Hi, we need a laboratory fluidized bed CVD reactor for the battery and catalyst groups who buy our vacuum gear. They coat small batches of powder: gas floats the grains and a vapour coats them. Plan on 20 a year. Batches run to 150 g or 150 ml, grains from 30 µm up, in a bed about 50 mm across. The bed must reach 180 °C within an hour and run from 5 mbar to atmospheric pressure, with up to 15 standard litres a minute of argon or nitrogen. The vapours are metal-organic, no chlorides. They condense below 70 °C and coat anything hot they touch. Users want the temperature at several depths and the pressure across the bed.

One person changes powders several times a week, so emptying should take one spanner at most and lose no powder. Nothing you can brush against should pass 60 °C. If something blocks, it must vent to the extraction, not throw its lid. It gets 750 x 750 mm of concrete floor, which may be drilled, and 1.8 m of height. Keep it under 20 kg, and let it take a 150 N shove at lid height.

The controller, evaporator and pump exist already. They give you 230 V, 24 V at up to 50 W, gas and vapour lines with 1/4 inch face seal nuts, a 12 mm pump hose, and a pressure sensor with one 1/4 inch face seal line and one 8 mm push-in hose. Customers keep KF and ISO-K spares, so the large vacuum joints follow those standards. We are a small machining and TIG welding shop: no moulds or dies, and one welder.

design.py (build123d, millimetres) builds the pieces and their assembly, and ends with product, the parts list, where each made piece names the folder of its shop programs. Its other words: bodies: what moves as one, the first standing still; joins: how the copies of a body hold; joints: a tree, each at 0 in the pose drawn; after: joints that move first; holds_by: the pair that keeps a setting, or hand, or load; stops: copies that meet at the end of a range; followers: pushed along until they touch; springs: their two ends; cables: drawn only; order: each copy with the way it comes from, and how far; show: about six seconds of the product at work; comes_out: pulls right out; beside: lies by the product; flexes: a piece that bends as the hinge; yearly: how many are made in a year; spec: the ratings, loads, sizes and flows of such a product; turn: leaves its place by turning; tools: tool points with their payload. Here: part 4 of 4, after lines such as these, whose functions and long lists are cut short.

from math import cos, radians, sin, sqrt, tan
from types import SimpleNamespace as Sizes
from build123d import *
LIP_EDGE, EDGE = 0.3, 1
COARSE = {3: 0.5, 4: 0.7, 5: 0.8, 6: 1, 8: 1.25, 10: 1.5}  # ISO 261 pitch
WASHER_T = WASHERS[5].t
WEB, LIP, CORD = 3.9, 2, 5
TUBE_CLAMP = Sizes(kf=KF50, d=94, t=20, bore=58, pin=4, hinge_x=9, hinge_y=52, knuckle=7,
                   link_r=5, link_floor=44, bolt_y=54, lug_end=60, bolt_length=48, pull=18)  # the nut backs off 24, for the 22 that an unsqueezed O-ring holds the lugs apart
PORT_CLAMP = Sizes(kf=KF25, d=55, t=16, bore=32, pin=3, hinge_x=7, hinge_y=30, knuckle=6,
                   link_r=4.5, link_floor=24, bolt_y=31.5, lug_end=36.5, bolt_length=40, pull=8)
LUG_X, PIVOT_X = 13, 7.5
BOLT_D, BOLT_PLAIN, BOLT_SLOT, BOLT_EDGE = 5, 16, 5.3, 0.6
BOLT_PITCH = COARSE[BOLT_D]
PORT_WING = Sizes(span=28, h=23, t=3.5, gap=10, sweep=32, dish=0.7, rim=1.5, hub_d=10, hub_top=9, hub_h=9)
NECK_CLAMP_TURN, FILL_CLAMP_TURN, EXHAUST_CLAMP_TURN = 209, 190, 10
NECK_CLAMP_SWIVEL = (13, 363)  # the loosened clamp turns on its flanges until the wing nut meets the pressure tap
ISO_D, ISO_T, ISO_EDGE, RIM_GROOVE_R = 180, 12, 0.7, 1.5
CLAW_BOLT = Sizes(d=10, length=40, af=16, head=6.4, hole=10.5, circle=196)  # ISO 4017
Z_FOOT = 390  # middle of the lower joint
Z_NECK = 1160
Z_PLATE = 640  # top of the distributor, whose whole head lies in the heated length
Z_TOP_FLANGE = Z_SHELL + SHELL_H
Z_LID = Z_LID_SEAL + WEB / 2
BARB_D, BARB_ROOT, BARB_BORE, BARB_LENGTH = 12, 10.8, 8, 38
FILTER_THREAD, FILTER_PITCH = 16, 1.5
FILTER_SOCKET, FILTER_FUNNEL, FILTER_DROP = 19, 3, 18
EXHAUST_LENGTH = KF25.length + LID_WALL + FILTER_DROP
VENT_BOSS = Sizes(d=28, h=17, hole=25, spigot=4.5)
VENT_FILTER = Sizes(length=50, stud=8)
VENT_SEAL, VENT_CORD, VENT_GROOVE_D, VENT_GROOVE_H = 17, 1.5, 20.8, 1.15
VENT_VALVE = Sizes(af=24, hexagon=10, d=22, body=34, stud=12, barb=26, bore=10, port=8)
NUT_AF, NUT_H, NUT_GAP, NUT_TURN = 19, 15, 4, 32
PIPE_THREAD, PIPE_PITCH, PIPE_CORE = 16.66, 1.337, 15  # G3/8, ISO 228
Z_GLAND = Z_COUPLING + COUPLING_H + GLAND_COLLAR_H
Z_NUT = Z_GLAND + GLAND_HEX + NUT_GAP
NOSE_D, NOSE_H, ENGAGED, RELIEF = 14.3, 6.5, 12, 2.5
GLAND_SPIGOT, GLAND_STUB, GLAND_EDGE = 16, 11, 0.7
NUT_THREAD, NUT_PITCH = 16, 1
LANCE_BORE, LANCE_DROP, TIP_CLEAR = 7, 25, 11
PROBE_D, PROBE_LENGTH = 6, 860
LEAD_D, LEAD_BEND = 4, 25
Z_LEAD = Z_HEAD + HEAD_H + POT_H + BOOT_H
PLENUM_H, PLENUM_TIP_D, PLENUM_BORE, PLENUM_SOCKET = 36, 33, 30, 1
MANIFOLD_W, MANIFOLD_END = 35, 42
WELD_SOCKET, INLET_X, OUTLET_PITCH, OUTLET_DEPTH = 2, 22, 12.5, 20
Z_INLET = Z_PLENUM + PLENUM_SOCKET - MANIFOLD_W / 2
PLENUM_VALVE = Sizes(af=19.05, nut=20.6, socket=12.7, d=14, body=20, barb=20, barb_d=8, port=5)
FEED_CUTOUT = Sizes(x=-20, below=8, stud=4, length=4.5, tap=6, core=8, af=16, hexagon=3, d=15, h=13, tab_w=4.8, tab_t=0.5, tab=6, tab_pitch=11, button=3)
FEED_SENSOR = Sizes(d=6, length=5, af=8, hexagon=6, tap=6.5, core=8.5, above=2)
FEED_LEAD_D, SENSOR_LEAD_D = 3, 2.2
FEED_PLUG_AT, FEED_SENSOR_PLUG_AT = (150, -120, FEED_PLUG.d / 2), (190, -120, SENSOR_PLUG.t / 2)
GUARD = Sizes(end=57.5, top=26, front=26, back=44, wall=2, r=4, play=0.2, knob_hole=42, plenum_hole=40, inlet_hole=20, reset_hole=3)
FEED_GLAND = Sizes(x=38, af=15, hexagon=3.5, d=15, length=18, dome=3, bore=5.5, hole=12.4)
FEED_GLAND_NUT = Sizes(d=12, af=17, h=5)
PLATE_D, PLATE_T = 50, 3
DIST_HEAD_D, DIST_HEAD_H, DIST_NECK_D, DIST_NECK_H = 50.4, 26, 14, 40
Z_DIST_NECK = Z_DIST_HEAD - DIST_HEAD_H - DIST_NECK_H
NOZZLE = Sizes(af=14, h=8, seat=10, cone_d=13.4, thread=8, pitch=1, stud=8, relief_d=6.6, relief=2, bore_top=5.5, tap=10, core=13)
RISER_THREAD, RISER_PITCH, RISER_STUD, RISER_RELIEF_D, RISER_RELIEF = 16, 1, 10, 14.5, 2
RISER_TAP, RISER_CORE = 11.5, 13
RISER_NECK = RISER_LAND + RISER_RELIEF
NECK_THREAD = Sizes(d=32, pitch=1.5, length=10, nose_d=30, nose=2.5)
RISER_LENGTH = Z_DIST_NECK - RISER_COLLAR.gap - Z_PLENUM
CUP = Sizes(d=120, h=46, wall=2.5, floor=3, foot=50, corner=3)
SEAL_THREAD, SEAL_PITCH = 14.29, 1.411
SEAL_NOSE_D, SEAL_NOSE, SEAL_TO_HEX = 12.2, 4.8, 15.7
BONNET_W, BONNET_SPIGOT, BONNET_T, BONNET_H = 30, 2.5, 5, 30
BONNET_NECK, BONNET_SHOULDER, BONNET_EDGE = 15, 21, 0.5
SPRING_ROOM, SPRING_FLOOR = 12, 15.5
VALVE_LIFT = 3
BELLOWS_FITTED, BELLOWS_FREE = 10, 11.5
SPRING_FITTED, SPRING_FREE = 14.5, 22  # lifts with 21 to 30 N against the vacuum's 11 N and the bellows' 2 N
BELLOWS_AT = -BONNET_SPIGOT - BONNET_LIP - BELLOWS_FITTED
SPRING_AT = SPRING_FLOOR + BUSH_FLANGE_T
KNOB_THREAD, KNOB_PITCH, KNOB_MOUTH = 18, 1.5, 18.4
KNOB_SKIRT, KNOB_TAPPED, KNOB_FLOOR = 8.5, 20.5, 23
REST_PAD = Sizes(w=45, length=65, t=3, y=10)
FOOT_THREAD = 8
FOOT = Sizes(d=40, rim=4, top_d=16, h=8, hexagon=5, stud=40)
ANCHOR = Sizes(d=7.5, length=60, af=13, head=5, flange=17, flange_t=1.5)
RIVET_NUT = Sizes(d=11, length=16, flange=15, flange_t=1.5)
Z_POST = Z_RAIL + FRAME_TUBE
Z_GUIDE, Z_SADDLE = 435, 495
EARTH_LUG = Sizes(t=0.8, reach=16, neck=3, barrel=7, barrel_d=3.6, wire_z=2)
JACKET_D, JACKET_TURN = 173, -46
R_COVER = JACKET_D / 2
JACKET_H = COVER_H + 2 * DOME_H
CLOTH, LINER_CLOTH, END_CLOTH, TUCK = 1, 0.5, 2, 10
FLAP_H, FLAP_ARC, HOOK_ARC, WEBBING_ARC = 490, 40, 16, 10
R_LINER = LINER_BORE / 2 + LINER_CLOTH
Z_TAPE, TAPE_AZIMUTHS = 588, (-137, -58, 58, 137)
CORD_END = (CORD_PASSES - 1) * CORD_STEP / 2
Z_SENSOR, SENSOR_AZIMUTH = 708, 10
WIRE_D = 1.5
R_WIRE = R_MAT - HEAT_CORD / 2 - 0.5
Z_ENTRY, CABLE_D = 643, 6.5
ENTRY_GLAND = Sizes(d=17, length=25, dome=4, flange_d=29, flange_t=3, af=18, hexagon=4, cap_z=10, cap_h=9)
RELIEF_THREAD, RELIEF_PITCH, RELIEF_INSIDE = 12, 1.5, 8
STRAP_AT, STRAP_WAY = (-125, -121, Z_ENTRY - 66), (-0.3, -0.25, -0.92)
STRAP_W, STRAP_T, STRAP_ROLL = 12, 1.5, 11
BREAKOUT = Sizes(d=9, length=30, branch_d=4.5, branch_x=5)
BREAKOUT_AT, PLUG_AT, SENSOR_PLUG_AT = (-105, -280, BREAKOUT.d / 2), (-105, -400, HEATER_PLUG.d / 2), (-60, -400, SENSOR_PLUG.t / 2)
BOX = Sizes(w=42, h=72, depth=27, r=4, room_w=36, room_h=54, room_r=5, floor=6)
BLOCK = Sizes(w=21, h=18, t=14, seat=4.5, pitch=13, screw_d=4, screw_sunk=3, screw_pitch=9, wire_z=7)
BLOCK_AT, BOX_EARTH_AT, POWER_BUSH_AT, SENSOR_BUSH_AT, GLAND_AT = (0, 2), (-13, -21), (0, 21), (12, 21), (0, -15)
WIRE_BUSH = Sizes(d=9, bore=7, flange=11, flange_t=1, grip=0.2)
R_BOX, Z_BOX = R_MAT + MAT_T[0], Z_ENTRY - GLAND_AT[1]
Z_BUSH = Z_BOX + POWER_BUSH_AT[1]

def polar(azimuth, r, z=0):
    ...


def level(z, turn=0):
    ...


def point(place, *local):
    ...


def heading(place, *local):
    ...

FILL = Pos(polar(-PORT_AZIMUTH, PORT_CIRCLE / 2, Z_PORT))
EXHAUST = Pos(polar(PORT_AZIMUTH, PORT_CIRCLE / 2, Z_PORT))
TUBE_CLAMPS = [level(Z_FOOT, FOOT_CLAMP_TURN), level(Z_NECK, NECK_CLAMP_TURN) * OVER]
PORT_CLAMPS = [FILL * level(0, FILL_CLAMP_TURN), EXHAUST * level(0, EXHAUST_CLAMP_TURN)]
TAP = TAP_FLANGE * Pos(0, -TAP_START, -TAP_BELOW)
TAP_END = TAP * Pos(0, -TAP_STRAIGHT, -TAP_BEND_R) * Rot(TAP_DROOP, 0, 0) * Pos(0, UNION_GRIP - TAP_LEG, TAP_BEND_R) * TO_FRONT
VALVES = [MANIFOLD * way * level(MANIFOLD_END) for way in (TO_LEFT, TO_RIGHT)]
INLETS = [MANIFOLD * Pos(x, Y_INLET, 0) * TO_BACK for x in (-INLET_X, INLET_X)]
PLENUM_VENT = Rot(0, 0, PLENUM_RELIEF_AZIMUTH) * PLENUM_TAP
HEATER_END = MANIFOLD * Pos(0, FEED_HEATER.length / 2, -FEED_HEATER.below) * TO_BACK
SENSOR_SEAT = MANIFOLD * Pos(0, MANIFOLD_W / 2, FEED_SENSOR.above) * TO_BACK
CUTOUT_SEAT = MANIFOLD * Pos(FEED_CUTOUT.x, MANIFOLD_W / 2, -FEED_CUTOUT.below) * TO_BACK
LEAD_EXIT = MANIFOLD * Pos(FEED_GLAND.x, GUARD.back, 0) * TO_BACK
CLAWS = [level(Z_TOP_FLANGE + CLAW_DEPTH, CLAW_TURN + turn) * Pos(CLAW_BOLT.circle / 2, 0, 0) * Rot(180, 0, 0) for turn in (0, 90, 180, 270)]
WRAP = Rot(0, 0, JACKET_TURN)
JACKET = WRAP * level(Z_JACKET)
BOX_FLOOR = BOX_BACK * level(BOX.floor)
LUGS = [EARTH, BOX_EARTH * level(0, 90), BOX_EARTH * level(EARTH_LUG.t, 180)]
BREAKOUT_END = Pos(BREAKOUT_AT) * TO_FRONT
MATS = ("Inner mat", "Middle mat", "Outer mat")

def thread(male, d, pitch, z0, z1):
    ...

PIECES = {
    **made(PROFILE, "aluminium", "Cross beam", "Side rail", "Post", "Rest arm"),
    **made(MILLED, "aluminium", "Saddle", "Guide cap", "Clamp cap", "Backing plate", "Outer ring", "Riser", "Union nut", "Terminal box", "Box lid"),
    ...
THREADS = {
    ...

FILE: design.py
    "Exhaust stub": [thread(False, FILTER_THREAD, FILTER_PITCH, EXHAUST_LENGTH, EXHAUST_LENGTH - FILTER_SOCKET)],
    "Filter nipple": [thread(True, FILTER_THREAD, FILTER_PITCH, RELIEF, FILTER_SOCKET)],
    "Bonnet": [thread(True, KNOB_THREAD, KNOB_PITCH, BONNET_SHOULDER, BONNET_H)],
    "Valve knob": [thread(False, KNOB_THREAD, KNOB_PITCH, KNOB_SKIRT, KNOB_TAPPED)],
    "Inlet gland": [thread(True, SEAL_THREAD, SEAL_PITCH, SEAL_NOSE, SEAL_TO_HEX - RELIEF)],
    **{f"{kind} swing bolt": [{"male": True, "d": BOLT_D, "pitch": BOLT_PITCH, "from": [BOLT_PLAIN, 0, 0], "to": [c.bolt_length, 0, 0]}]
       for kind, c in (("Tube", TUBE_CLAMP), ("Port", PORT_CLAMP))},
    "Port wing nut": [thread(False, BOLT_D, BOLT_PITCH, 0, PORT_WING.hub_h)],
    "Levelling foot": [thread(True, FOOT_THREAD, COARSE[FOOT_THREAD], FOOT.h + FOOT.hexagon, FOOT.h + FOOT.hexagon + FOOT.stud)],
    "Rivet nut": [thread(False, FOOT_THREAD, COARSE[FOOT_THREAD], -RIVET_NUT.flange_t, RIVET_NUT.length)],
    "Riser": [thread(True, RISER_THREAD, RISER_PITCH, -RISER_NECK, -RISER_STUD)],
    "Manifold": [{"male": False, "d": RISER_THREAD, "pitch": RISER_PITCH, "from": [MANIFOLD_W / 2 - PLENUM_SOCKET - RISER_NECK, 0, -OUTLET_PITCH / 2],
                  "to": [MANIFOLD_W / 2 - PLENUM_SOCKET - RISER_TAP, 0, -OUTLET_PITCH / 2]}],
    "Feed thermocouple": [thread(True, FEED_SENSOR.d, COARSE[FEED_SENSOR.d], 0, -FEED_SENSOR.length)],
    "Feed cutout": [thread(True, FEED_CUTOUT.stud, COARSE[FEED_CUTOUT.stud], 0, -FEED_CUTOUT.length)],
    "Feed gland": [thread(True, RELIEF_THREAD, RELIEF_PITCH, 0, -RELIEF_INSIDE)],
    "Feed gland nut": [thread(False, RELIEF_THREAD, RELIEF_PITCH, 0, FEED_GLAND_NUT.h)],
    "Distributor head": [thread(True, NECK_THREAD.d, NECK_THREAD.pitch, *[z - DIST_HEAD_H - DIST_NECK_H for z in (NECK_THREAD.nose, NECK_THREAD.length)]),
                         thread(False, NOZZLE.thread, NOZZLE.pitch, PLATE_T, PLATE_T - NOZZLE.tap)],
    "Union nut": [thread(False, NECK_THREAD.d, NECK_THREAD.pitch, NECK_THREAD.length, NECK_THREAD.nose)],
    "Catch cup": [thread(False, NECK_THREAD.d, NECK_THREAD.pitch, CUP.floor + NECK_THREAD.length, CUP.floor + NECK_THREAD.nose)],
    "Precursor nozzle": [thread(True, NOZZLE.thread, NOZZLE.pitch, -NOZZLE.relief, -NOZZLE.stud)],
    "Plenum relief": [thread(False, SEAL_THREAD, SEAL_PITCH, -PLENUM_VALVE.socket, 0)],
    "Vent filter": [thread(True, PIPE_THREAD, PIPE_PITCH, 0, VENT_FILTER.stud)],
    "Vent boss": [thread(False, PIPE_THREAD, PIPE_PITCH, VENT_BOSS.h - VENT_GROOVE_H, -VENT_BOSS.spigot)],
    "Relief valve": [thread(True, PIPE_THREAD, PIPE_PITCH, 0, -VENT_VALVE.stud)],
    "Strain relief": [thread(True, RELIEF_THREAD, RELIEF_PITCH, 0, -RELIEF_INSIDE)],
}
for piece, threads in THREADS.items():
    PIECES[piece]["threads"] = threads


# The four clamps: back off the wing nut, swing the bolt out of its fork, open the jaw on its link

ABOVE, BELOW, FRONT, BACK, LEFT, RIGHT = [0, 0, 1], [0, 0, -1], [0, -1, 0], [0, 1, 0], [-1, 0, 0], [1, 0, 0]
NUT_LOOSE, BOLT_OUT, JAW_OPEN = 1080, 75, 80


def put(copies, way=None, travel=0):
    copies = [copies] if isinstance(copies, str) else copies
    return {"put": copies, "from": way, "travel": travel} if way else {"put": copies}


def in_place(copies, how):
    return {**put(copies), "in_place": how}


def numbered(name, *numbers):
    return [f"{name}-{k}" for k in numbers]


def clamp(name, kind, k, washer, swing, *way_off):
    """Bodies, joints, joins and steps of one clamp; swing: how far bolt, link and jaw turn."""
    c, place = (TUBE_CLAMP, TUBE_CLAMPS[k - 1]) if kind == "Tube" else (PORT_CLAMP, PORT_CLAMPS[k - 1])
    pivot, fork, plate, bolt, nut = (f"{kind} {piece}-{k}" for piece in ("pivot jaw", "fork jaw", "link", "swing bolt", "wing nut"))
    pins, outward = numbered(f"{kind} pin", 3 * k - 2, 3 * k - 1, 3 * k), heading(place, 1, 0, 0)
    up, down = heading(place, *ABOVE), heading(place, *BELOW)
    on, loose = f"{name} clamp", {f"{name} nut": NUT_LOOSE}
    free = {**loose, f"{name} bolt": BOLT_OUT}
    turns = (c.bolt_length - PIVOT_X - LUG_X - WASHER_T) / BOLT_PITCH
    return Sizes(
        bodies={on: [pivot, pins[0], pins[2]], f"{name} link": [plate], f"{name} jaw": [fork, pins[1]], f"{name} bolt": [bolt], f"{name} nut": [nut, washer]},
        joins=[[pins[0], pivot, "press"], [pins[1], fork, "press"], [pins[2], pivot, "press"]],
        joints=[
            {"name": f"{name} bolt", "type": "hinge", "on": on, "moves": f"{name} bolt", "at": point(place, -PIVOT_X, -c.bolt_y, 0), "axis": down, "range": [0, swing[0]], "after": loose},
            {"name": f"{name} nut", "type": "screw", "on": f"{name} bolt", "moves": f"{name} nut", "at": point(place, LUG_X + WASHER_T, -c.bolt_y, 0), "axis": outward,
             "pitch": BOLT_PITCH, "range": [0, 360 * int(turns)], "comes_out": True},
            {"name": f"{name} link", "type": "hinge", "on": on, "moves": f"{name} link", "at": point(place, -c.hinge_x, c.hinge_y, 0), "axis": up, "range": [0, swing[1]], "after": free},
            {"name": f"{name} jaw", "type": "hinge", "on": f"{name} link", "moves": f"{name} jaw", "at": point(place, c.hinge_x, c.hinge_y, 0), "axis": up, "range": [0, swing[2]], "after": free},
        ],
        steps=[{"put": [pivot], "path": [heading(place, -c.pull, 0, 0), *way_off]}, put(fork, outward, 40), put(plate, heading(place, 0, 1, 0), 20), put(bolt, heading(place, 0, -1, 0), 15),
               put(pins, ABOVE, c.t + 2), put(washer, outward, 30), put(nut, outward, 30)],
    )


foot_clamp = clamp("foot", "Tube", 1, "Washer-1", (200, 190, 190), heading(TUBE_CLAMPS[0], -9, 0, -18), heading(TUBE_CLAMPS[0], 0, 120, 0))
neck_clamp = clamp("neck", "Tube", 2, "Washer-2", (200, 190, 190), heading(TUBE_CLAMPS[1], -80, 0, 0))
fill_clamp = clamp("fill", "Port", 1, "Washer-3", (160, 190, 188), [0, 0, 60])
exhaust_clamp = clamp("exhaust", "Port", 2, "Washer-4", (200, 124, 188), [0, 0, 60])
CLAMPS = (foot_clamp, neck_clamp, fill_clamp, exhaust_clamp)
FILL_OPEN = {"fill nut": NUT_LOOSE, "fill bolt": BOLT_OUT, "fill jaw": JAW_OPEN}
FOOT_OPEN = {"foot nut": NUT_LOOSE, "foot bolt": BOLT_OUT, "foot jaw": JAW_OPEN}
CLAMP_PULL, CAP_OFF = 9, 60
DISTRIBUTOR_OUT, REST_DROP = Z_PLATE + NOZZLE.h - Z_FOOT + 10, Z_INLET - GUARD.top - Z_POST - REST_PAD.t
FOOT_FREE = {**FOOT_OPEN, "foot clamp.slide": TUBE_CLAMP.pull}
UNION_OFF = 360 * (NECK_THREAD.length + NECK_THREAD.nose) / NECK_THREAD.pitch
LANCE_OUT = round(Z_NUT - Z_PLATE)
FLAP_ROOT = polar(180 - FLAP_ARC / 2 + WEBBING_ARC, R_COVER + 2.5 * CLOTH)


# The two inlet valves: two turns of the knob press the tip into its seat, and the spring lifts it again

VALVE_SHUT = -360 * VALVE_LIFT / KNOB_PITCH


def valve(name, k):
    """Bodies, joints, joins, springs, steps and gas path of one inlet valve."""
    place, wheel, slide = VALVES[k - 1], f"{name} valve", f"{name} stem"
    stem, tip, bellows, spring, knob = (f"Valve {piece}-{k}" for piece in ("stem", "tip", "bellows", "spring", "knob"))
    bush, washer, clip = (f"Stem {piece}-{k}" for piece in ("bush", "washer", "clip"))
    bonnet, seal, pin, pad, grip, screw = (f"{piece}-{k}" for piece in ("Bonnet", "Bonnet O-ring", "Tip pin", "Thrust pad", "Knob grip", "Stop screw"))
    outward, inward = heading(place, *ABOVE), heading(place, *BELOW)
    return Sizes(
        bodies={wheel: [knob, pad, grip, screw], slide: [stem, tip, pin, washer, clip]},
        # The bellows is laser welded to the bonnet and to the stem; its moving end stands under springs
        joins=[[bellows, bonnet, "weld"], [bush, bonnet, "press"], [pin, stem, "press"], [pad, knob, "press"]],
        joints=[{"name": wheel, "type": "screw", "on": "distributor", "moves": wheel, "at": point(place, 0, 0, BONNET_H), "axis": outward, "pitch": KNOB_PITCH, "range": [VALVE_SHUT, 0]},
                {"name": slide, "type": "slide", "on": "distributor", "moves": slide, "at": point(place, 0, 0, SPRING_FLOOR), "axis": outward, "range": [-VALVE_LIFT, 0]}],
        stops=[{"joint": wheel, "at": 0, "between": [screw, bonnet]}, {"joint": slide, "at": -VALVE_LIFT, "between": [tip, "Manifold-1"]}],
        follower={"joint": slide, "between": [stem, pad], "toward": 1},
        springs=[{"copy": spring, "from": ["distributor", point(place, 0, 0, SPRING_AT)], "to": [slide, point(place, 0, 0, SPRING_AT + SPRING_FITTED)]},
                 {"copy": bellows, "from": ["distributor", point(place, 0, 0, BELLOWS_AT + BELLOWS_FITTED)], "to": [slide, point(place, 0, 0, BELLOWS_AT)]}],
        steps=[{"group": f"{name} insert", "steps": [put(bonnet), put(bellows, inward, 15), put(stem, inward, 55), put(tip, inward, 10), put(pin, FRONT, 20), put(seal, inward, 25),
                                                     *[put(copy, outward, 35) for copy in (bush, spring, washer)], put(clip, heading(place, *LEFT), 15)]},
               put(f"@{name} insert", outward, 30), put(numbered("Bonnet screw", *range(4 * k - 3, 4 * k + 1)), outward, 40),
               {"group": f"{name} knob", "steps": [put(knob), put(pad, inward, 30), put(grip, outward, 35)]}, put(f"@{name} knob", outward, 25), put(screw, FRONT, 15)],
        work={"drive": wheel, "by": "hand", "out": slide, "travel": VALVE_LIFT, "newtons": 300},
        flow={"of": "argon", "bar": 0.5, "in": point(INLETS[k - 1], 0, 0, 2), "out": point(EXHAUST, 0, 0, BARB_LENGTH), "open": {wheel: 0}, "shut": {wheel: VALVE_SHUT}, "bore": 4.5},
    )


INLET_VALVES = (valve("gas", 1), valve("precursor", 2))


def chain(kind, *copies):
    return [[a, b, kind] for a, b in zip(copies, copies[1:])]


# Wiring inside the jacket; a stop is azimuth, radius, height and direction (round, outward, up)

RISING, FALLING, INWARD = (0, 0, 1), (0, 0, -1), (0, -1, 0)
LIVE, NEUTRAL, EARTHED, SENSOR = (f"{colour} fibreglass braid" for colour in ("brown", "blue", "yellow-green", "green"))  # rated 400 C
WIRE_STEP = 3  # degrees
WIRE_BEND, LINK_DROP, EARTH_DROP, RETURN_DROP, BOND_DROP = 5, 7, 10, 13, 16
R_BOND = R_LINER + 1.5
GLAND_END = R_COVER - RELIEF_INSIDE - R_BOX - BOX.floor  # over the box's floor


def stop(azimuth, r, z, way):
    place = WRAP * level(z, azimuth)
    return ["frame", point(place, 0, -r, 0), heading(place, way[0], -way[1], way[2])]


def at(place, spot, way, body="frame"):
    return [body, point(place, *spot), heading(place, *way)]


def wire(colour, *stops, d=WIRE_D):
    return {"d": d, "finish": colour, "through": list(stops)}


def loop_under(start, end, drop):
    """From the tapes' lower edge, round the liner and up again."""
    way = 1 if end > start else -1
    corner = way * WIRE_BEND / R_WIRE / radians(1)
    first, last, low = start + corner, end - corner, Z_TAPE - drop
    steps = int(abs(last - first) / 20) + 1
    return [stop(start, R_WIRE, Z_TAPE, FALLING), stop(start, R_WIRE, low + WIRE_BEND, FALLING),
            *[stop(first + (last - first) * k / steps, R_WIRE, low, (way, 0, 0)) for k in range(steps + 1)],
            stop(end, R_WIRE, low + WIRE_BEND, RISING), stop(end, R_WIRE, Z_TAPE, RISING)]


def from_gland(x, y):
    return at(BOX_FLOOR, (GLAND_AT[0] + x, GLAND_AT[1] + y, GLAND_END), BELOW)


def pole(side, end):
    return at(BOX_FLOOR, (BLOCK_AT[0] + side * BLOCK.pitch / 2, BLOCK_AT[1] + end * BLOCK.h / 2, BLOCK.wire_z), BACK)


def barrel(k, way):
    return at(LUGS[k - 1], (0, -EARTH_LUG.reach, EARTH_LUG.wire_z), way)


def through_bush(bush, x, y, azimuth, way):
    """Out of the back of the box, through the inner mat and along the liner."""
    z = Z_BUSH + y
    return [*[at(BOX_FLOOR, (bush[0] + x, bush[1] + y, depth), BELOW) for depth in (WIRE_BUSH.flange_t, -BOX.floor)],
            stop(azimuth, R_WIRE + WIRE_BEND, z, INWARD), stop(azimuth, R_WIRE, z + way[2] * WIRE_BEND, way)]


def from_earth(x, y, azimuth):
    """From the upper lug in the box, past the terminal block."""
    return [barrel(3, FRONT), at(BOX_FLOOR, (BOX_EARTH_AT[0], BLOCK_AT[1] + BLOCK.h / 2, BLOCK.wire_z + x), BACK), *through_bush(POWER_BUSH_AT, x, y, azimuth, FALLING)]


def braid_earth(near, far):
    """One uncut wire from the box, looped through the nearer tape's tab and on to the farther one's."""
    way = 1 if near > 0 else -1
    start, flank = way * WIRE_STEP, way * 2 * WIRE_BEND / R_WIRE / radians(1)
    return wire(EARTHED, *from_earth(way * WIRE_D, 1, start), *loop_under(start, near - flank / 2, EARTH_DROP)[:-1], stop(near, R_WIRE, Z_TAPE, (way, 0, 0)),
                *loop_under(near + flank / 2, far, EARTH_DROP)[1:])


def on_unit(place, spot, way):
    return at(place, spot, way, "distributor")


def in_guard(y, way):
    """Just inside the feed gland."""
    return on_unit(LEAD_EXIT, (0, y, -RELIEF_INSIDE), way)


def cutout_tab(side, way):
    return on_unit(CUTOUT_SEAT, (0, side * FEED_CUTOUT.tab_pitch / 2, FEED_CUTOUT.h + FEED_CUTOUT.tab / 2), way)


def feed_lead(d, finish, y, plug, *inside):
    """Out through the guard's gland to its plug; it hangs free, and lies down on the floor as the distributor is lowered."""
    return wire(finish, *inside, in_guard(y, ABOVE), on_unit(LEAD_EXIT, (0, y, FEED_GLAND.length), ABOVE), on_unit(LEAD_EXIT, (LEAD_BEND / 2, y, FEED_GLAND.length + LEAD_BEND / 2), RIGHT),
                ["frame", list(plug), FRONT], d=d)


BACK_LEFT, FRONT_LEFT, FRONT_RIGHT, BACK_RIGHT = TAPE_AZIMUTHS
WIRES = [
    wire(LIVE, from_gland(-WIRE_D, 1), pole(-1, -1)),
    wire(NEUTRAL, from_gland(0, WIRE_D), pole(1, -1)),
    wire(EARTHED, from_gland(0, -WIRE_D), at(LUGS[1], (0, -EARTH_LUG.reach - WIRE_BEND, EARTH_LUG.wire_z + WIRE_BEND), BELOW), barrel(2, BACK)),
    wire(LIVE, pole(-1, 1), *through_bush(POWER_BUSH_AT, -WIRE_D, -1, -2 * WIRE_STEP, RISING), stop(-2 * WIRE_STEP, R_WIRE, Z_SENSOR, RISING)),
    wire(LIVE, stop(-4 * WIRE_STEP, R_WIRE, Z_SENSOR, FALLING), stop(-4 * WIRE_STEP, R_WIRE, Z_ENTRY, FALLING), *loop_under(-1.5 * WIRE_STEP, FRONT_LEFT + CORD_END, LINK_DROP)),
    wire(LIVE, *loop_under(FRONT_LEFT - CORD_END, BACK_LEFT - CORD_END, LINK_DROP)),
    wire(LIVE, *loop_under(BACK_LEFT + CORD_END, BACK_RIGHT - CORD_END, RETURN_DROP)),
    wire(LIVE, *loop_under(BACK_RIGHT + CORD_END, FRONT_RIGHT + CORD_END, LINK_DROP)),
    wire(NEUTRAL, pole(1, 1), *through_bush(POWER_BUSH_AT, WIRE_D, -1, 2 * WIRE_STEP, FALLING), *loop_under(1.5 * WIRE_STEP, FRONT_RIGHT - CORD_END, LINK_DROP)),
    wire(SENSOR, from_gland(WIRE_D, 0), at(BOX_FLOOR, (SENSOR_BUSH_AT[0] + 3, BLOCK_AT[1], BLOCK.t - 3), BACK), *through_bush(SENSOR_BUSH_AT, 0, 0, SENSOR_AZIMUTH + WIRE_STEP, RISING),
         stop(SENSOR_AZIMUTH, R_WIRE, Z_SENSOR, RISING), d=SENSOR_LEAD_D),
    braid_earth(FRONT_LEFT, BACK_LEFT),
    braid_earth(FRONT_RIGHT, BACK_RIGHT),
    wire(EARTHED, *from_earth(0, 2, 0), stop(0, R_BOND, Z_TAPE - BOND_DROP + 7, FALLING),
         *[stop(azimuth, R_BOND, Z_TAPE - BOND_DROP, (1, 0, 0)) for azimuth in range(20, 180, 15)],
         stop(180, R_BOND, Z_TAPE - BOND_DROP - WIRE_BEND, FALLING), stop(180, R_BOND, Z_SADDLE + 50, FALLING), barrel(1, BACK)),
]
MAINS_CABLE = {"d": CABLE_D, "finish": "black rubber", "through": [
    stop(0, R_COVER - RELIEF_INSIDE, Z_ENTRY, (0, 1, 0)), stop(0, R_COVER + ENTRY_GLAND.length - 2, Z_ENTRY, (0, 1, 0)), stop(0, 137, Z_ENTRY - 14, (0, 0.6, -0.8)),
    ["frame", list(Vector(STRAP_AT) - Vector(STRAP_WAY) * STRAP_W), list(STRAP_WAY)], ["frame", list(Vector(STRAP_AT) + Vector(STRAP_WAY) * STRAP_W), list(STRAP_WAY)],
    ["frame", [-135, -170, 130], [0.1, -0.2, -1]], *[at(BREAKOUT_END, (0, 0, z), ABOVE) for z in (0, BREAKOUT.length)], ["frame", list(PLUG_AT), FRONT]]}
SENSOR_TAIL = wire("green rubber", at(BREAKOUT_END, (BREAKOUT.branch_x, 0, BREAKOUT.length), ABOVE), ["frame", list(SENSOR_PLUG_AT), FRONT], d=SENSOR_LEAD_D)
FEED_LEADS = [
    feed_lead(FEED_LEAD_D, "black rubber", SENSOR_LEAD_D / 2, FEED_PLUG_AT),
    wire("red fibreglass braid", in_guard(EDGE, BELOW), cutout_tab(-1, LEFT)),
    wire("red fibreglass braid", cutout_tab(1, RIGHT), on_unit(HEATER_END, (-WIRE_D, 0, 0), BELOW)),
    wire("black fibreglass braid", on_unit(HEATER_END, (WIRE_D, 0, 0), ABOVE), in_guard(WIRE_D, ABOVE)),
    feed_lead(SENSOR_LEAD_D, "green rubber", -FEED_LEAD_D / 2, FEED_SENSOR_PLUG_AT, on_unit(SENSOR_SEAT, (0, 0, FEED_SENSOR.hexagon), ABOVE)),
]
PROBE_LEAD = {"d": LEAD_D, "finish": "green rubber", "through": [
    ["lance", [0, 0, Z_LEAD], ABOVE], ["lance", [0, LEAD_BEND, Z_LEAD + LEAD_BEND], BACK], ["lance", [0, 2 * LEAD_BEND, Z_LEAD], BELOW]]}

VESSEL = ["Manifold-1", "Plenum cone-1", "Foot flange-2", "Foot flange-1", "Reactor tube-1", "Tap flange-1", "Tap pipe-1", "Neck flange-1", "Chamber cone-1", "Chamber skirt-1",
          "Chamber shell-1", "Vent boss-1", "Top flange-1", "Lid-1", "Fill stub-1", "Fill cap-1", "Exhaust stub-1", "Hose barb-1", "Lid boss-1", "Coupling-1", "Gland body-1"]
DISTRIBUTOR = ["Foot ring-1", "Plenum screen-1", "Dust ring-1", "Riser-1", "Riser O-ring-1", "Riser screen-1", "Union O-ring-1", "Distributor head-1", "Guide band-1",
               "Distributor O-ring-1", "Distributor plate-1", "Precursor nozzle-1", "Inlet gland-3", "Inlet gland-4", "Seal gasket-1", "Plenum relief-1"]
ANCHORS = numbered("Floor anchor", 1, 2, 3, 4)
TAPES = [*numbered("Heating tape", 1, 2, 3), "Long heating tape-1"]
INTERNALS = [*[f"{piece}-{k}" for piece in ("Inlet gland", "Bonnet", "Valve bellows", "Valve stem", "Valve tip", "Tip pin", "Bonnet O-ring", "Tube O-ring", "Port O-ring") for k in (1, 2)],
             *DISTRIBUTOR, "Union nut-1", "Tap union-1", "Relief valve-1", "Vent filter-1", "Vent O-ring-1", "Neck ring-1", "Lid ring-1", "Port ring-1", "Port ring-2",
             "Filter nipple-1", "Filter cup-1", "Lance tube-1", "Lance tip-1", "Front ferrule-1", "Tap filter-1", "Lid O-ring-1", "Coupling O-ring-1"]

product = {
    "name": "Fluidized bed CVD reactor, 50 mm",
    "yearly": 20,
    "pieces": PIECES,
    "bodies": {
        "frame": ["Cross beam-1", "Lid-1", "Fill stub-1", "Exhaust stub-1", "Port ring-1", "Port ring-2", "Port O-ring-1", "Port O-ring-2", "Hose barb-1", "Filter nipple-1", "Filter cup-1", "Lid boss-1",
                "Coupling-1", "Coupling O-ring-1", "Gland body-1", "Front ferrule-1", "Back ferrule-1"],
        "distributor": ["Foot flange-2", "Plenum cone-1", "Manifold-1", *DISTRIBUTOR, "Tube O-ring-1", *numbered("Inlet gland", 1, 2), *numbered("Bonnet screw", *range(1, 9)),
                        *[f"{piece}-{k}" for piece in ("Bonnet", "Bonnet O-ring", "Valve bellows", "Stem bush", "Valve spring") for k in (1, 2)],
                        "Feed heater-1", "Feed set screw-1", "Feed thermocouple-1", "Feed cutout-1", "Front guard-1", "Back guard-1", *numbered("Guard screw", 1, 2, 3, 4),
                        "Feed gland-1", "Feed gland nut-1"],
        "union nut": ["Union nut-1"],
        "gland nut": ["Gland nut-1"],
        "lance": ["Lance tube-1", "Lance tip-1", "Lance head-1", "Bed probe-1", "Probe screw-1", "Probe plug-1"],
        "fill cap": ["Fill cap-1"],
        "jacket flap": ["Closure flap-1", "Hook tape-1"],
        **{name: copies for c in CLAMPS + INLET_VALVES for name, copies in c.bodies.items()},
    },
    "joins": [
        # TIG, with argon inside; the tube's seams by the orbital head, and honed afterwards; the porous plate, screen and plug by laser
        *chain("weld", "Foot flange-1", "Reactor tube-1", "Tap flange-1", "Tap pipe-1"),
        ["Rest collar-1", "Reactor tube-1", "weld"],
        *chain("weld", "Inlet gland-1", "Manifold-1", "Inlet gland-2"),
        *chain("weld", "Manifold-1", "Plenum cone-1", "Foot flange-2"),
        *chain("weld", "Inlet gland-3", "Plenum cone-1", "Inlet gland-4"),
        ["Distributor plate-1", "Distributor head-1", "weld"],
        ["Plenum screen-1", "Foot ring-1", "weld"],
        ["Vent boss-1", "Chamber shell-1", "weld"],
        *chain("weld", "Neck flange-1", "Chamber cone-1", "Chamber skirt-1", "Chamber shell-1", "Top flange-1"),
        *[[copy, "Lid-1", "weld"] for copy in ("Fill stub-1", "Exhaust stub-1", "Lid boss-1")],
        *chain("weld", "Lance tip-1", "Lance tube-1", "Lance head-1"),
        ["Filter cup-1", "Filter nipple-1", "weld"],
        ["Tap filter-1", "Tap pipe-1", "weld"],
        ["Gland body-1", "Coupling-1", "weld"],
        *[[copy, "Cross beam-1", "weld"] for copy in ("Side rail-1", "Side rail-2", "Post-1", "Rest arm-1")],  # all round each sawn end
        *[[f"Rivet nut-{k}", f"Side rail-{(k + 1) // 2}", "crimp"] for k in (1, 2, 3, 4)],
        ["Tap union-1", "Tap pipe-1", "press"],  # the union's collet grips, and lets go when its collar is pushed
        ["Clamp cap-1", "Reactor tube-1", "clamp"],
        ["Lid-1", "Lid ring-1", "rests"],  # until the claws are on
        *[[f"Rail cap-{k}", f"Side rail-{(k + 1) // 2}", "press"] for k in (1, 2, 3, 4)],
        ["Rail cap-5", "Rest arm-1", "press"],
        ["Post cap-1", "Post-1", "press"],
        ["Rest pad-1", "Rest arm-1", "glue"],
        ["Riser screen-1", "Riser-1", "press"],
        ["Dust ring-1", "Riser-1", "press"],  # stretched 5%; it covers the play between riser and screen
        *[[copy, "Top flange-1", "rests"] for copy in ("Lid ring-1", "Outer ring-1")],
        ["Port ring-1", "Fill stub-1", "rests"],
        ["Foot ring-1", "Foot flange-2", "rests"],
        *chain("rests", "Distributor head-1", "Union O-ring-1", "Riser-1"),  # while the union nut is off
        ["Distributor O-ring-1", "Distributor head-1", "press"],  # stretched 2% onto the root of its groove
        *[join for c in CLAMPS + INLET_VALVES for join in c.joins],
        # Glass thread
        *[[copy, "Jacket liner-1", "sew"] for copy in (*TAPES, "Jacket thermocouple-1", "Thermal cutout-1", "Jacket end-1", "Jacket end-2")],
        *[[copy, "Jacket cover-1", "sew"] for copy in ("Jacket end-1", "Jacket end-2", "Cover seam-1", "Cover seam-2", "Loop tape-1", "Flap webbing-1")],
        *[[f"Slit facing-{k}", f"Jacket end-{n}", "sew"] for k in (1, 2) for n in (1, 2)],
        *chain("sew", "Flap webbing-1", "Closure flap-1", "Hook tape-1"),
        ["Cover eyelet-1", "Jacket cover-1", "crimp"],
        *[[f"Wire bush-{k}", "Terminal box-1", "press"] for k in (1, 2)],
        ["Jacket liner-1", "Reactor tube-1", "clamp"],  # the hook-and-loop flap draws the slit shut, with no screw
    ],
    "joints": [
        # The four claws hold the lid in every run, and it comes off only for cleaning, once they are unscrewed. Without them it would lift at 13 mbar gauge.
        # Lance and cap also turn about their axes
        # The coupling is tightened to 10 N m and the gland nut to 1 N m, which holds the lance with 45 N against 12 N; stainless threads get PFPE grease.
        {"name": "gland nut", "type": "screw", "on": "frame", "moves": "gland nut", "at": [0, 0, Z_NUT], "axis": ABOVE, "pitch": NUT_PITCH, "range": [0, 360 * (GLAND_STUB - NUT_GAP)], "comes_out": True},
        {"name": "lance", "type": "slide", "on": "frame", "moves": "lance", "at": [0, 0, Z_GLAND], "axis": ABOVE, "range": [-LANCE_DROP, LANCE_OUT], "after": {"gland nut": 360},
         "comes_out": True, "holds_by": ["Front ferrule-1", "Lance tube-1"]},
        # This clamp swivels like the others, and they come off like this one: drawn aside by hand, with no guide, and lifted away
        {"name": "fill clamp", "type": "slide", "on": "frame", "moves": "fill clamp", "at": point(FILL, 0, 0, 0), "axis": heading(PORT_CLAMPS[0], -1, 0, 0), "range": [0, CLAMP_PULL],
         "after": FILL_OPEN, "comes_out": True},
        {"name": "fill cap", "type": "slide", "on": "frame", "moves": "fill cap", "at": point(FILL, 0, 0, 0), "axis": ABOVE, "range": [0, CAP_OFF],
         "after": {**FILL_OPEN, "fill clamp": CLAMP_PULL}, "comes_out": True, "holds_by": "hand"},
        {"name": "exhaust clamp", "type": "hinge", "on": "frame", "moves": "exhaust clamp", "at": point(EXHAUST, 0, 0, 0), "axis": ABOVE, "range": [-105, 140],
         "after": {"exhaust nut": NUT_LOOSE}, "holds_by": ["Port pivot jaw-2", "Exhaust stub-1"]},
        {"name": "neck clamp", "type": "hinge", "on": "frame", "moves": "neck clamp", "at": [0, 0, Z_NECK], "axis": ABOVE, "range": [end - NECK_CLAMP_TURN for end in NECK_CLAMP_SWIVEL],
         "after": {"neck nut": NUT_LOOSE}, "holds_by": ["Tube pivot jaw-2", "Tap flange-1"]},
        # Shut, this clamp swivels all round; open, until its bolt or its jaw meets the post
        {"name": "foot clamp", "type": "turn-slide", "on": "frame", "moves": "foot clamp", "at": [0, 0, Z_FOOT], "axis": heading(TUBE_CLAMPS[0], -1, 0, 0), "about": ABOVE,
         "range": {"slide": [0, TUBE_CLAMP.pull], "turn": [-68, 95]}, "after": FOOT_OPEN, "comes_out": True, "holds_by": ["Tube pivot jaw-1", "Foot flange-1"]},
        # To empty the bed, take off the foot clamp and draw the manifold down onto its rest: the head still plugs the tube, and the union nut stands free below it.
        # Hold the neck by its flats, undo the nut by hand, draw the gas unit forward off the rest, screw the catch cup onto the neck, and draw head and powder down into it.
        {"name": "distributor", "type": "slide", "on": "frame", "moves": "distributor", "at": [0, 0, Z_FOOT], "axis": BELOW, "range": [0, REST_DROP],
         "after": FOOT_FREE, "holds_by": ["Distributor O-ring-1", "Reactor tube-1"]},
        {"name": "union nut", "type": "screw", "on": "distributor", "moves": "union nut", "at": [0, 0, Z_DIST_NECK], "axis": BELOW, "pitch": NECK_THREAD.pitch, "range": [0, UNION_OFF],
         "after": {**FOOT_FREE, "distributor": REST_DROP}, "comes_out": True},
        # The cloth flap bends over its whole width as the hook tape is peeled off; it turns beside its seam
        {"name": "jacket flap", "type": "hinge", "on": "frame", "moves": "jacket flap", "at": point(JACKET, *FLAP_ROOT), "axis": BELOW, "range": [0, 90], "flexes": "Closure flap-1"},
        *[joint for c in CLAMPS + INLET_VALVES for joint in c.joints],
    ],
    "stops": [{"joint": "lance", "at": -LANCE_DROP, "between": ["Lance head-1", "Gland nut-1"]},
              {"joint": "distributor", "at": 0, "between": ["Foot ring-1", "Foot flange-1"]},
              {"joint": "distributor", "at": REST_DROP, "between": ["Back guard-1", "Rest pad-1"]},
              *[end for v in INLET_VALVES for end in v.stops]],
    "followers": [v.follower for v in INLET_VALVES],
    "springs": [spring for v in INLET_VALVES for spring in v.springs],
    "tools": [{"on": "Distributor plate-1", "at": [0, 0, Z_PLATE], "payload_kg": 0.2}],
    "beside": ["Catch cup-1"],
    # Supplies, from the separate controller (switch, fuses, 30 mA residual current breaker, solid state relays): 230 V, 1.05 A for the jacket, 24 V, 1.7 A for the feed heater.
    # Jacket: one silicone cable with three cores of 0.5 mm2 and a screened, separately sheathed type K pair. Brown core, terminal block, cut-out, four tapes in series (3 x 52 W and 84 W), blue core.
    # Feed heater: a two-core lead from its own plug, through the guard's gland. Red core, cut-out, cartridge, black core.
    # Sensors: the jacket's pair runs uncut in type K wire, past the terminals and through a grommet of its own, to its own type K plug.
    # The manifold's thermocouple and the bed probe each have their own lead and type K plug.
    # Earth: yellow-green core to the terminal box; from there to each tape's braid, by lid and eyelet to the cover's foil, and to the saddle that clamps the tube.
    # Gas: fluidizing and purge gas at the left face seal, carrier gas with precursor at the right one, both by flexible hoses; the barb leads to the pump,
    # the third face seal and the push-in union to the pressure sensor.
    # Relief: at 20 l/min the clean filter and the barb leave 2 mbar in the chamber. Its valve opens at 7 mbar and passes the full flow
    # through its own filter to the extraction at under 12 mbar gauge. The plenum's valve opens at 0.4 bar if plate or screen block; it vents clean gas.
    "cables": [MAINS_CABLE, SENSOR_TAIL, *WIRES, *FEED_LEADS, PROBE_LEAD],
    "order": [
        put("Cross beam-1"),
        put("Post-1", ABOVE, 30),
        put("Rest arm-1", FRONT, 30),
        put("Side rail-1", LEFT, 30),
        put("Side rail-2", RIGHT, 30),
        put(numbered("Rivet nut", 1, 2, 3, 4), BELOW, 20),
        *[step for k in (1, 2, 3, 4) for step in ({"group": f"foot {k}", "steps": [put(f"Levelling foot-{k}"), put(f"Foot lock nut-{k}", ABOVE, FOOT.stud)]}, put(f"@foot {k}", BELOW, FOOT.stud))],
        put("Rest pad-1", ABOVE, 15),
        put(numbered("Rail cap", 1, 3, 5), FRONT, 15),
        put(numbered("Rail cap", 2, 4), BACK, 15),
        put(numbered("Saddle", 1, 2), FRONT, 30),
        put("Backing plate-1", ABOVE, 100),
        put(numbered("Saddle screw", 1, 2, 3, 4), BACK, 70),
        put("Post cap-1", ABOVE, 15),
        put(ANCHORS, ABOVE, ANCHOR.length + 10),

        {"group": "column", "steps": [
            put("Reactor tube-1"), put("Rest collar-1", BELOW, 100), put("Foot flange-1", BELOW, 20), put("Tap flange-1", ABOVE, 20),
            {"group": "tap", "steps": [put("Tap pipe-1"), put("Tap filter-1", heading(TAP, *BACK), 10)]}, put("@tap", heading(TAP, *FRONT), 20),
            {"group": "distributor", "steps": [
                put("Foot flange-2"), put("Plenum cone-1", BELOW, 20), put("Inlet gland-3", FRONT, 15), put("Inlet gland-4", heading(PLENUM_VENT, *BELOW), 15),
                put("Manifold-1", BELOW, 20), put("Inlet gland-1", FRONT, 15), put("Inlet gland-2", FRONT, 15),
                *[step for v in INLET_VALVES for step in v.steps],
                *[put(copy, heading(PLENUM_VENT, *BELOW), 20) for copy in ("Seal gasket-1", "Plenum relief-1")],
                put("Feed thermocouple-1", BACK, 15), put("Feed cutout-1", BACK, 15), put("Feed heater-1", BACK, 40), put("Feed set screw-1", BELOW, 10),
                {"group": "guard", "steps": [put("Back guard-1"), put("Feed gland-1", BACK, 15), put("Feed gland nut-1", FRONT, 50)]},
                put("@guard", BACK, 50), put("Front guard-1", FRONT, 70), put(numbered("Guard screw", 1, 2, 3, 4), FRONT, 40),
                {"group": "screen", "steps": [put("Foot ring-1"), put("Plenum screen-1", ABOVE, 10)]}, put("@screen", ABOVE, 15), put("Tube O-ring-1", ABOVE, 15),
                {"group": "riser", "steps": [put("Riser-1"), put(["Riser screen-1", "Union O-ring-1"], ABOVE, 10),
                                             *[put(copy, BELOW, RISER_LENGTH + 30) for copy in ("Union nut-1", "Dust ring-1", "Riser O-ring-1")]]},
                put("@riser", ABOVE, 90),
                {"group": "head", "steps": [put("Distributor head-1"), put("Distributor plate-1", ABOVE, 10), put("Precursor nozzle-1", ABOVE, 15),
                                            put("Distributor O-ring-1", BELOW, 55), in_place("Guide band-1", "wound")]},
                put("@head", ABOVE, 20)]},
            put("@distributor", BELOW, DISTRIBUTOR_OUT),
            *foot_clamp.steps]},
        put("@column", FRONT, 80),
        put(["Guide cap-1", "Clamp cap-1"], FRONT, 40),
        put(numbered("Cap screw", 1, 2, 3, 4), FRONT, 55),  # 2 N m, which leaves the honed bore round within 0.1
        put(["Tap union-1", "Pipe release collar-1", "Hose release collar-1"], heading(TAP_END, *ABOVE), 20),
        {"group": "jacket", "steps": [
            put("Jacket liner-1"),
            *[put(copy, list(polar(JACKET_TURN + azimuth, 1)), 15) for copy, azimuth in zip(TAPES, TAPE_AZIMUTHS)],
            put(["Jacket thermocouple-1", "Thermal cutout-1"], heading(WRAP, *FRONT), 15),
            *[put(f"{name}-1", ABOVE, JACKET_H + 10) for name in MATS],
            # The box is wired while it is open, with gland, cover and lid threaded on the cable
            *[put(copies, heading(WRAP, *FRONT), 45) for copies in ("Terminal box-1", numbered("Wire bush", 1, 2), "Terminal block-1", "Box screw-1", "Earth lug-2", "Earth lug-3",
                                                                    "Earth washer-2", "Earth screw-2", "Box lid-1", numbered("Box screw", 2, 3))],
            put(numbered("Slit facing", 1, 2), heading(WRAP, *BACK), 60),
            put("Jacket end-1", BELOW, 30), put("Jacket end-2", ABOVE, 30),
            in_place("Jacket cover-1", "wound"), put("Cover eyelet-1", heading(WRAP, *FRONT), 15), put("Strain relief-1", heading(WRAP, *FRONT), 15),
            in_place(numbered("Cover seam", 1, 2), "threaded"),  # the mats and the cover are wrapped on, and the seams sewn
            put(["Loop tape-1", "Flap webbing-1"], heading(WRAP, *BACK), 15), put("Hook tape-1", heading(WRAP, *BACK), 15), put("Closure flap-1", heading(WRAP, *BACK), 15)]},
        put("@jacket", heading(WRAP, *FRONT), 130),  # spread at its slit
        in_place("Cable strap-1", "wound"),
        put("Cable breakout-1", FRONT, 40),
        put(["Heater plug-1", "Feed plug-1", *numbered("Sensor plug", 1, 2)], FRONT, 20),
        *[put(copy, ABOVE, 15) for copy in ("Earth lug-1", "Earth washer-1", "Earth screw-1")],
        put("Neck ring-1", ABOVE, 15),
        put("Tube O-ring-2", ABOVE, 15),
        {"group": "chamber", "steps": [put("Neck flange-1"), *[put(copy, ABOVE, 20) for copy in ("Chamber cone-1", "Chamber skirt-1", "Chamber shell-1", "Top flange-1")],
                                       *[put(copy, BACK, 20) for copy in ("Vent boss-1", "Vent O-ring-1", "Relief valve-1")],
                                       {"put": ["Vent filter-1"], "path": [[0, -15, 0], [0, 0, 80]]}]},
        put("@chamber", ABOVE, 20),
        *neck_clamp.steps,
        *[put(copy, ABOVE, 15) for copy in ("Lid ring-1", "Lid O-ring-1", "Outer ring-1")],
        {"group": "lid", "steps": [
            put("Lid-1"), put(["Fill stub-1", "Exhaust stub-1", "Lid boss-1"], ABOVE, 35),
            {"group": "filter", "steps": [put("Filter nipple-1"), put("Filter cup-1", BELOW, 15)]}, put("@filter", BELOW, 20),
            put(numbered("Port ring", 1, 2), ABOVE, 15), put(numbered("Port O-ring", 1, 2), ABOVE, 15), put(["Fill cap-1", "Hose barb-1"], ABOVE, 15),
            *fill_clamp.steps, *exhaust_clamp.steps,
            {"group": "gland", "steps": [put("Coupling-1"), put("Gland body-1", ABOVE, 10)]},
            *[put(copy, ABOVE, 25) for copy in ("Coupling O-ring-1", "@gland", "Front ferrule-1", "Back ferrule-1", "Gland nut-1")]]},
        put("@lid", ABOVE, 170),
        put(numbered("Tapped claw", 1, 2, 3, 4), ABOVE, 40),
        *[{"put": [f"{piece}-{k}"], "path": [heading(place, 0, 0, drop), heading(place, 40, 0, 0)]}
          for piece, drop in (("Sliding claw", 5), ("Claw washer", 5), ("Claw bolt", CLAW_BOLT.length + 5)) for k, place in enumerate(CLAWS, 1)],
        {"group": "lance", "steps": [put("Lance tube-1"), put("Lance tip-1", BELOW, 10), put("Lance head-1", ABOVE, 15),
                                     put("Bed probe-1", ABOVE, PROBE_LENGTH + 10), put("Probe screw-1", BACK, 12)]},
        put("@lance", ABOVE, LANCE_OUT),
        put("Probe plug-1", BELOW, 10),
        put("Catch cup-1", ABOVE, 20),
    ],
    "show": [
        {"move": {"gas valve": VALVE_SHUT, "precursor valve": VALVE_SHUT, "fill nut": NUT_LOOSE, "neck nut": NUT_LOOSE, "gland nut": 360}, "seconds": 0.7},
        {"move": {"fill bolt": BOLT_OUT, "neck bolt": 110}, "seconds": 0.4},
        {"move": {"fill jaw": JAW_OPEN, "neck jaw": 100, "lance": 80, "jacket flap": 60}, "seconds": 0.6},
        {"move": {"fill clamp": CLAMP_PULL}, "seconds": 0.2},
        {"move": {"fill cap": CAP_OFF}, "seconds": 0.5},
        {"move": {"fill cap": 0}, "seconds": 0.4},
        {"move": {"fill clamp": 0}, "seconds": 0.2},
        {"move": {"fill jaw": 0, "neck jaw": 0, "lance": -LANCE_DROP, "jacket flap": 0}, "seconds": 0.5},
        {"move": {"fill bolt": 0, "neck bolt": 0, "lance": 0}, "seconds": 0.3},
        {"move": {"fill nut": 0, "neck nut": 0, "gland nut": 0}, "seconds": 0.5},
        {"move": {"foot nut": NUT_LOOSE}, "seconds": 0.6},
        {"move": {"foot bolt": BOLT_OUT}, "seconds": 0.5},
        {"move": {"foot jaw": JAW_OPEN}, "seconds": 0.3},
        {"move": {"foot clamp.slide": TUBE_CLAMP.pull}, "seconds": 0.2},
        {"move": {"distributor": REST_DROP}, "seconds": 0.7},
        {"move": {"union nut": UNION_OFF}, "seconds": 0.3},
        {"move": {"union nut": 0}, "seconds": 0.3},
        {"move": {"distributor": 0}, "seconds": 0.6},
        {"move": {"foot clamp.slide": 0}, "seconds": 0.2},
        {"move": {"foot jaw": 0}, "seconds": 0.2},
        {"move": {"foot bolt": 0}, "seconds": 0.2},
        {"move": {"foot nut": 0}, "seconds": 0.2},
        {"move": {"gas valve": 0}, "seconds": 0.4},
        {"move": {"precursor valve": 0}, "seconds": 0.4},
    ],
    "spec": {
        "grams": 16000,
        "volts": 230, "watts": 280, "range_c": [20, 200], "mbar": 1,
        "bake_c": 150,  # with jacket, probe, push-in union, guard, grips and feed cut-out taken off
        "hot": {**{copy: 260 for copy in TAPES}, "Feed heater-1": 100},  # while holding; the tapes reach 365 at the end of a warm-up
        "vacuum": VESSEL,
        "wetted": VESSEL + INTERNALS,
        "meets": ["Ar", "N2", "O2", "metal-organic vapour"],
        "loads": [{"in": "Chamber shell-1", "bar": -1}, {"in": "Reactor tube-1", "bar": -1}, {"in": "Plenum cone-1", "bar": 0.5},
                  {"on": "Rest arm-1", "newtons": 300, "way": BELOW, "at": [0, 0, Z_POST]}],
        "work": [v.work for v in INLET_VALVES],
        "flows": [v.flow for v in INLET_VALVES],
        "mates": [
            ["Foot flange-1", "KF50 flange", [0, 0, Z_FOOT + WEB / 2], BELOW],
            ["Foot flange-2", "KF50 flange", [0, 0, Z_FOOT - WEB / 2], ABOVE],
            ["Tap flange-1", "KF50 flange", [0, 0, Z_NECK - WEB / 2], ABOVE],
            ["Neck flange-1", "KF50 flange", [0, 0, Z_NECK + WEB / 2], BELOW],
            ["Neck ring-1", "KF50 ring"],
            ["Tube fork jaw-2", "KF50 clamp", [0, 0, Z_NECK], ABOVE],
            ["Top flange-1", "ISO-K160 flange", [0, 0, Z_TOP_FLANGE + ISO_T], ABOVE],
            ["Lid-1", "ISO-K160 flange", [0, 0, Z_LID], BELOW],
            ["Lid ring-1", "ISO160 ring"],
            ["Fill stub-1", "KF25 flange", point(FILL, 0, 0, -WEB / 2), ABOVE],
            ["Exhaust stub-1", "KF25 flange", point(EXHAUST, 0, 0, -WEB / 2), ABOVE],
            ["Port ring-1", "KF25 ring"],
            ["Port fork jaw-1", "KF25 clamp", point(FILL, 0, 0, 0), ABOVE],
            ["Inlet gland-1", "face seal 1/4 male", point(INLETS[0], 0, 0, 0), FRONT],
        ],
    },
}
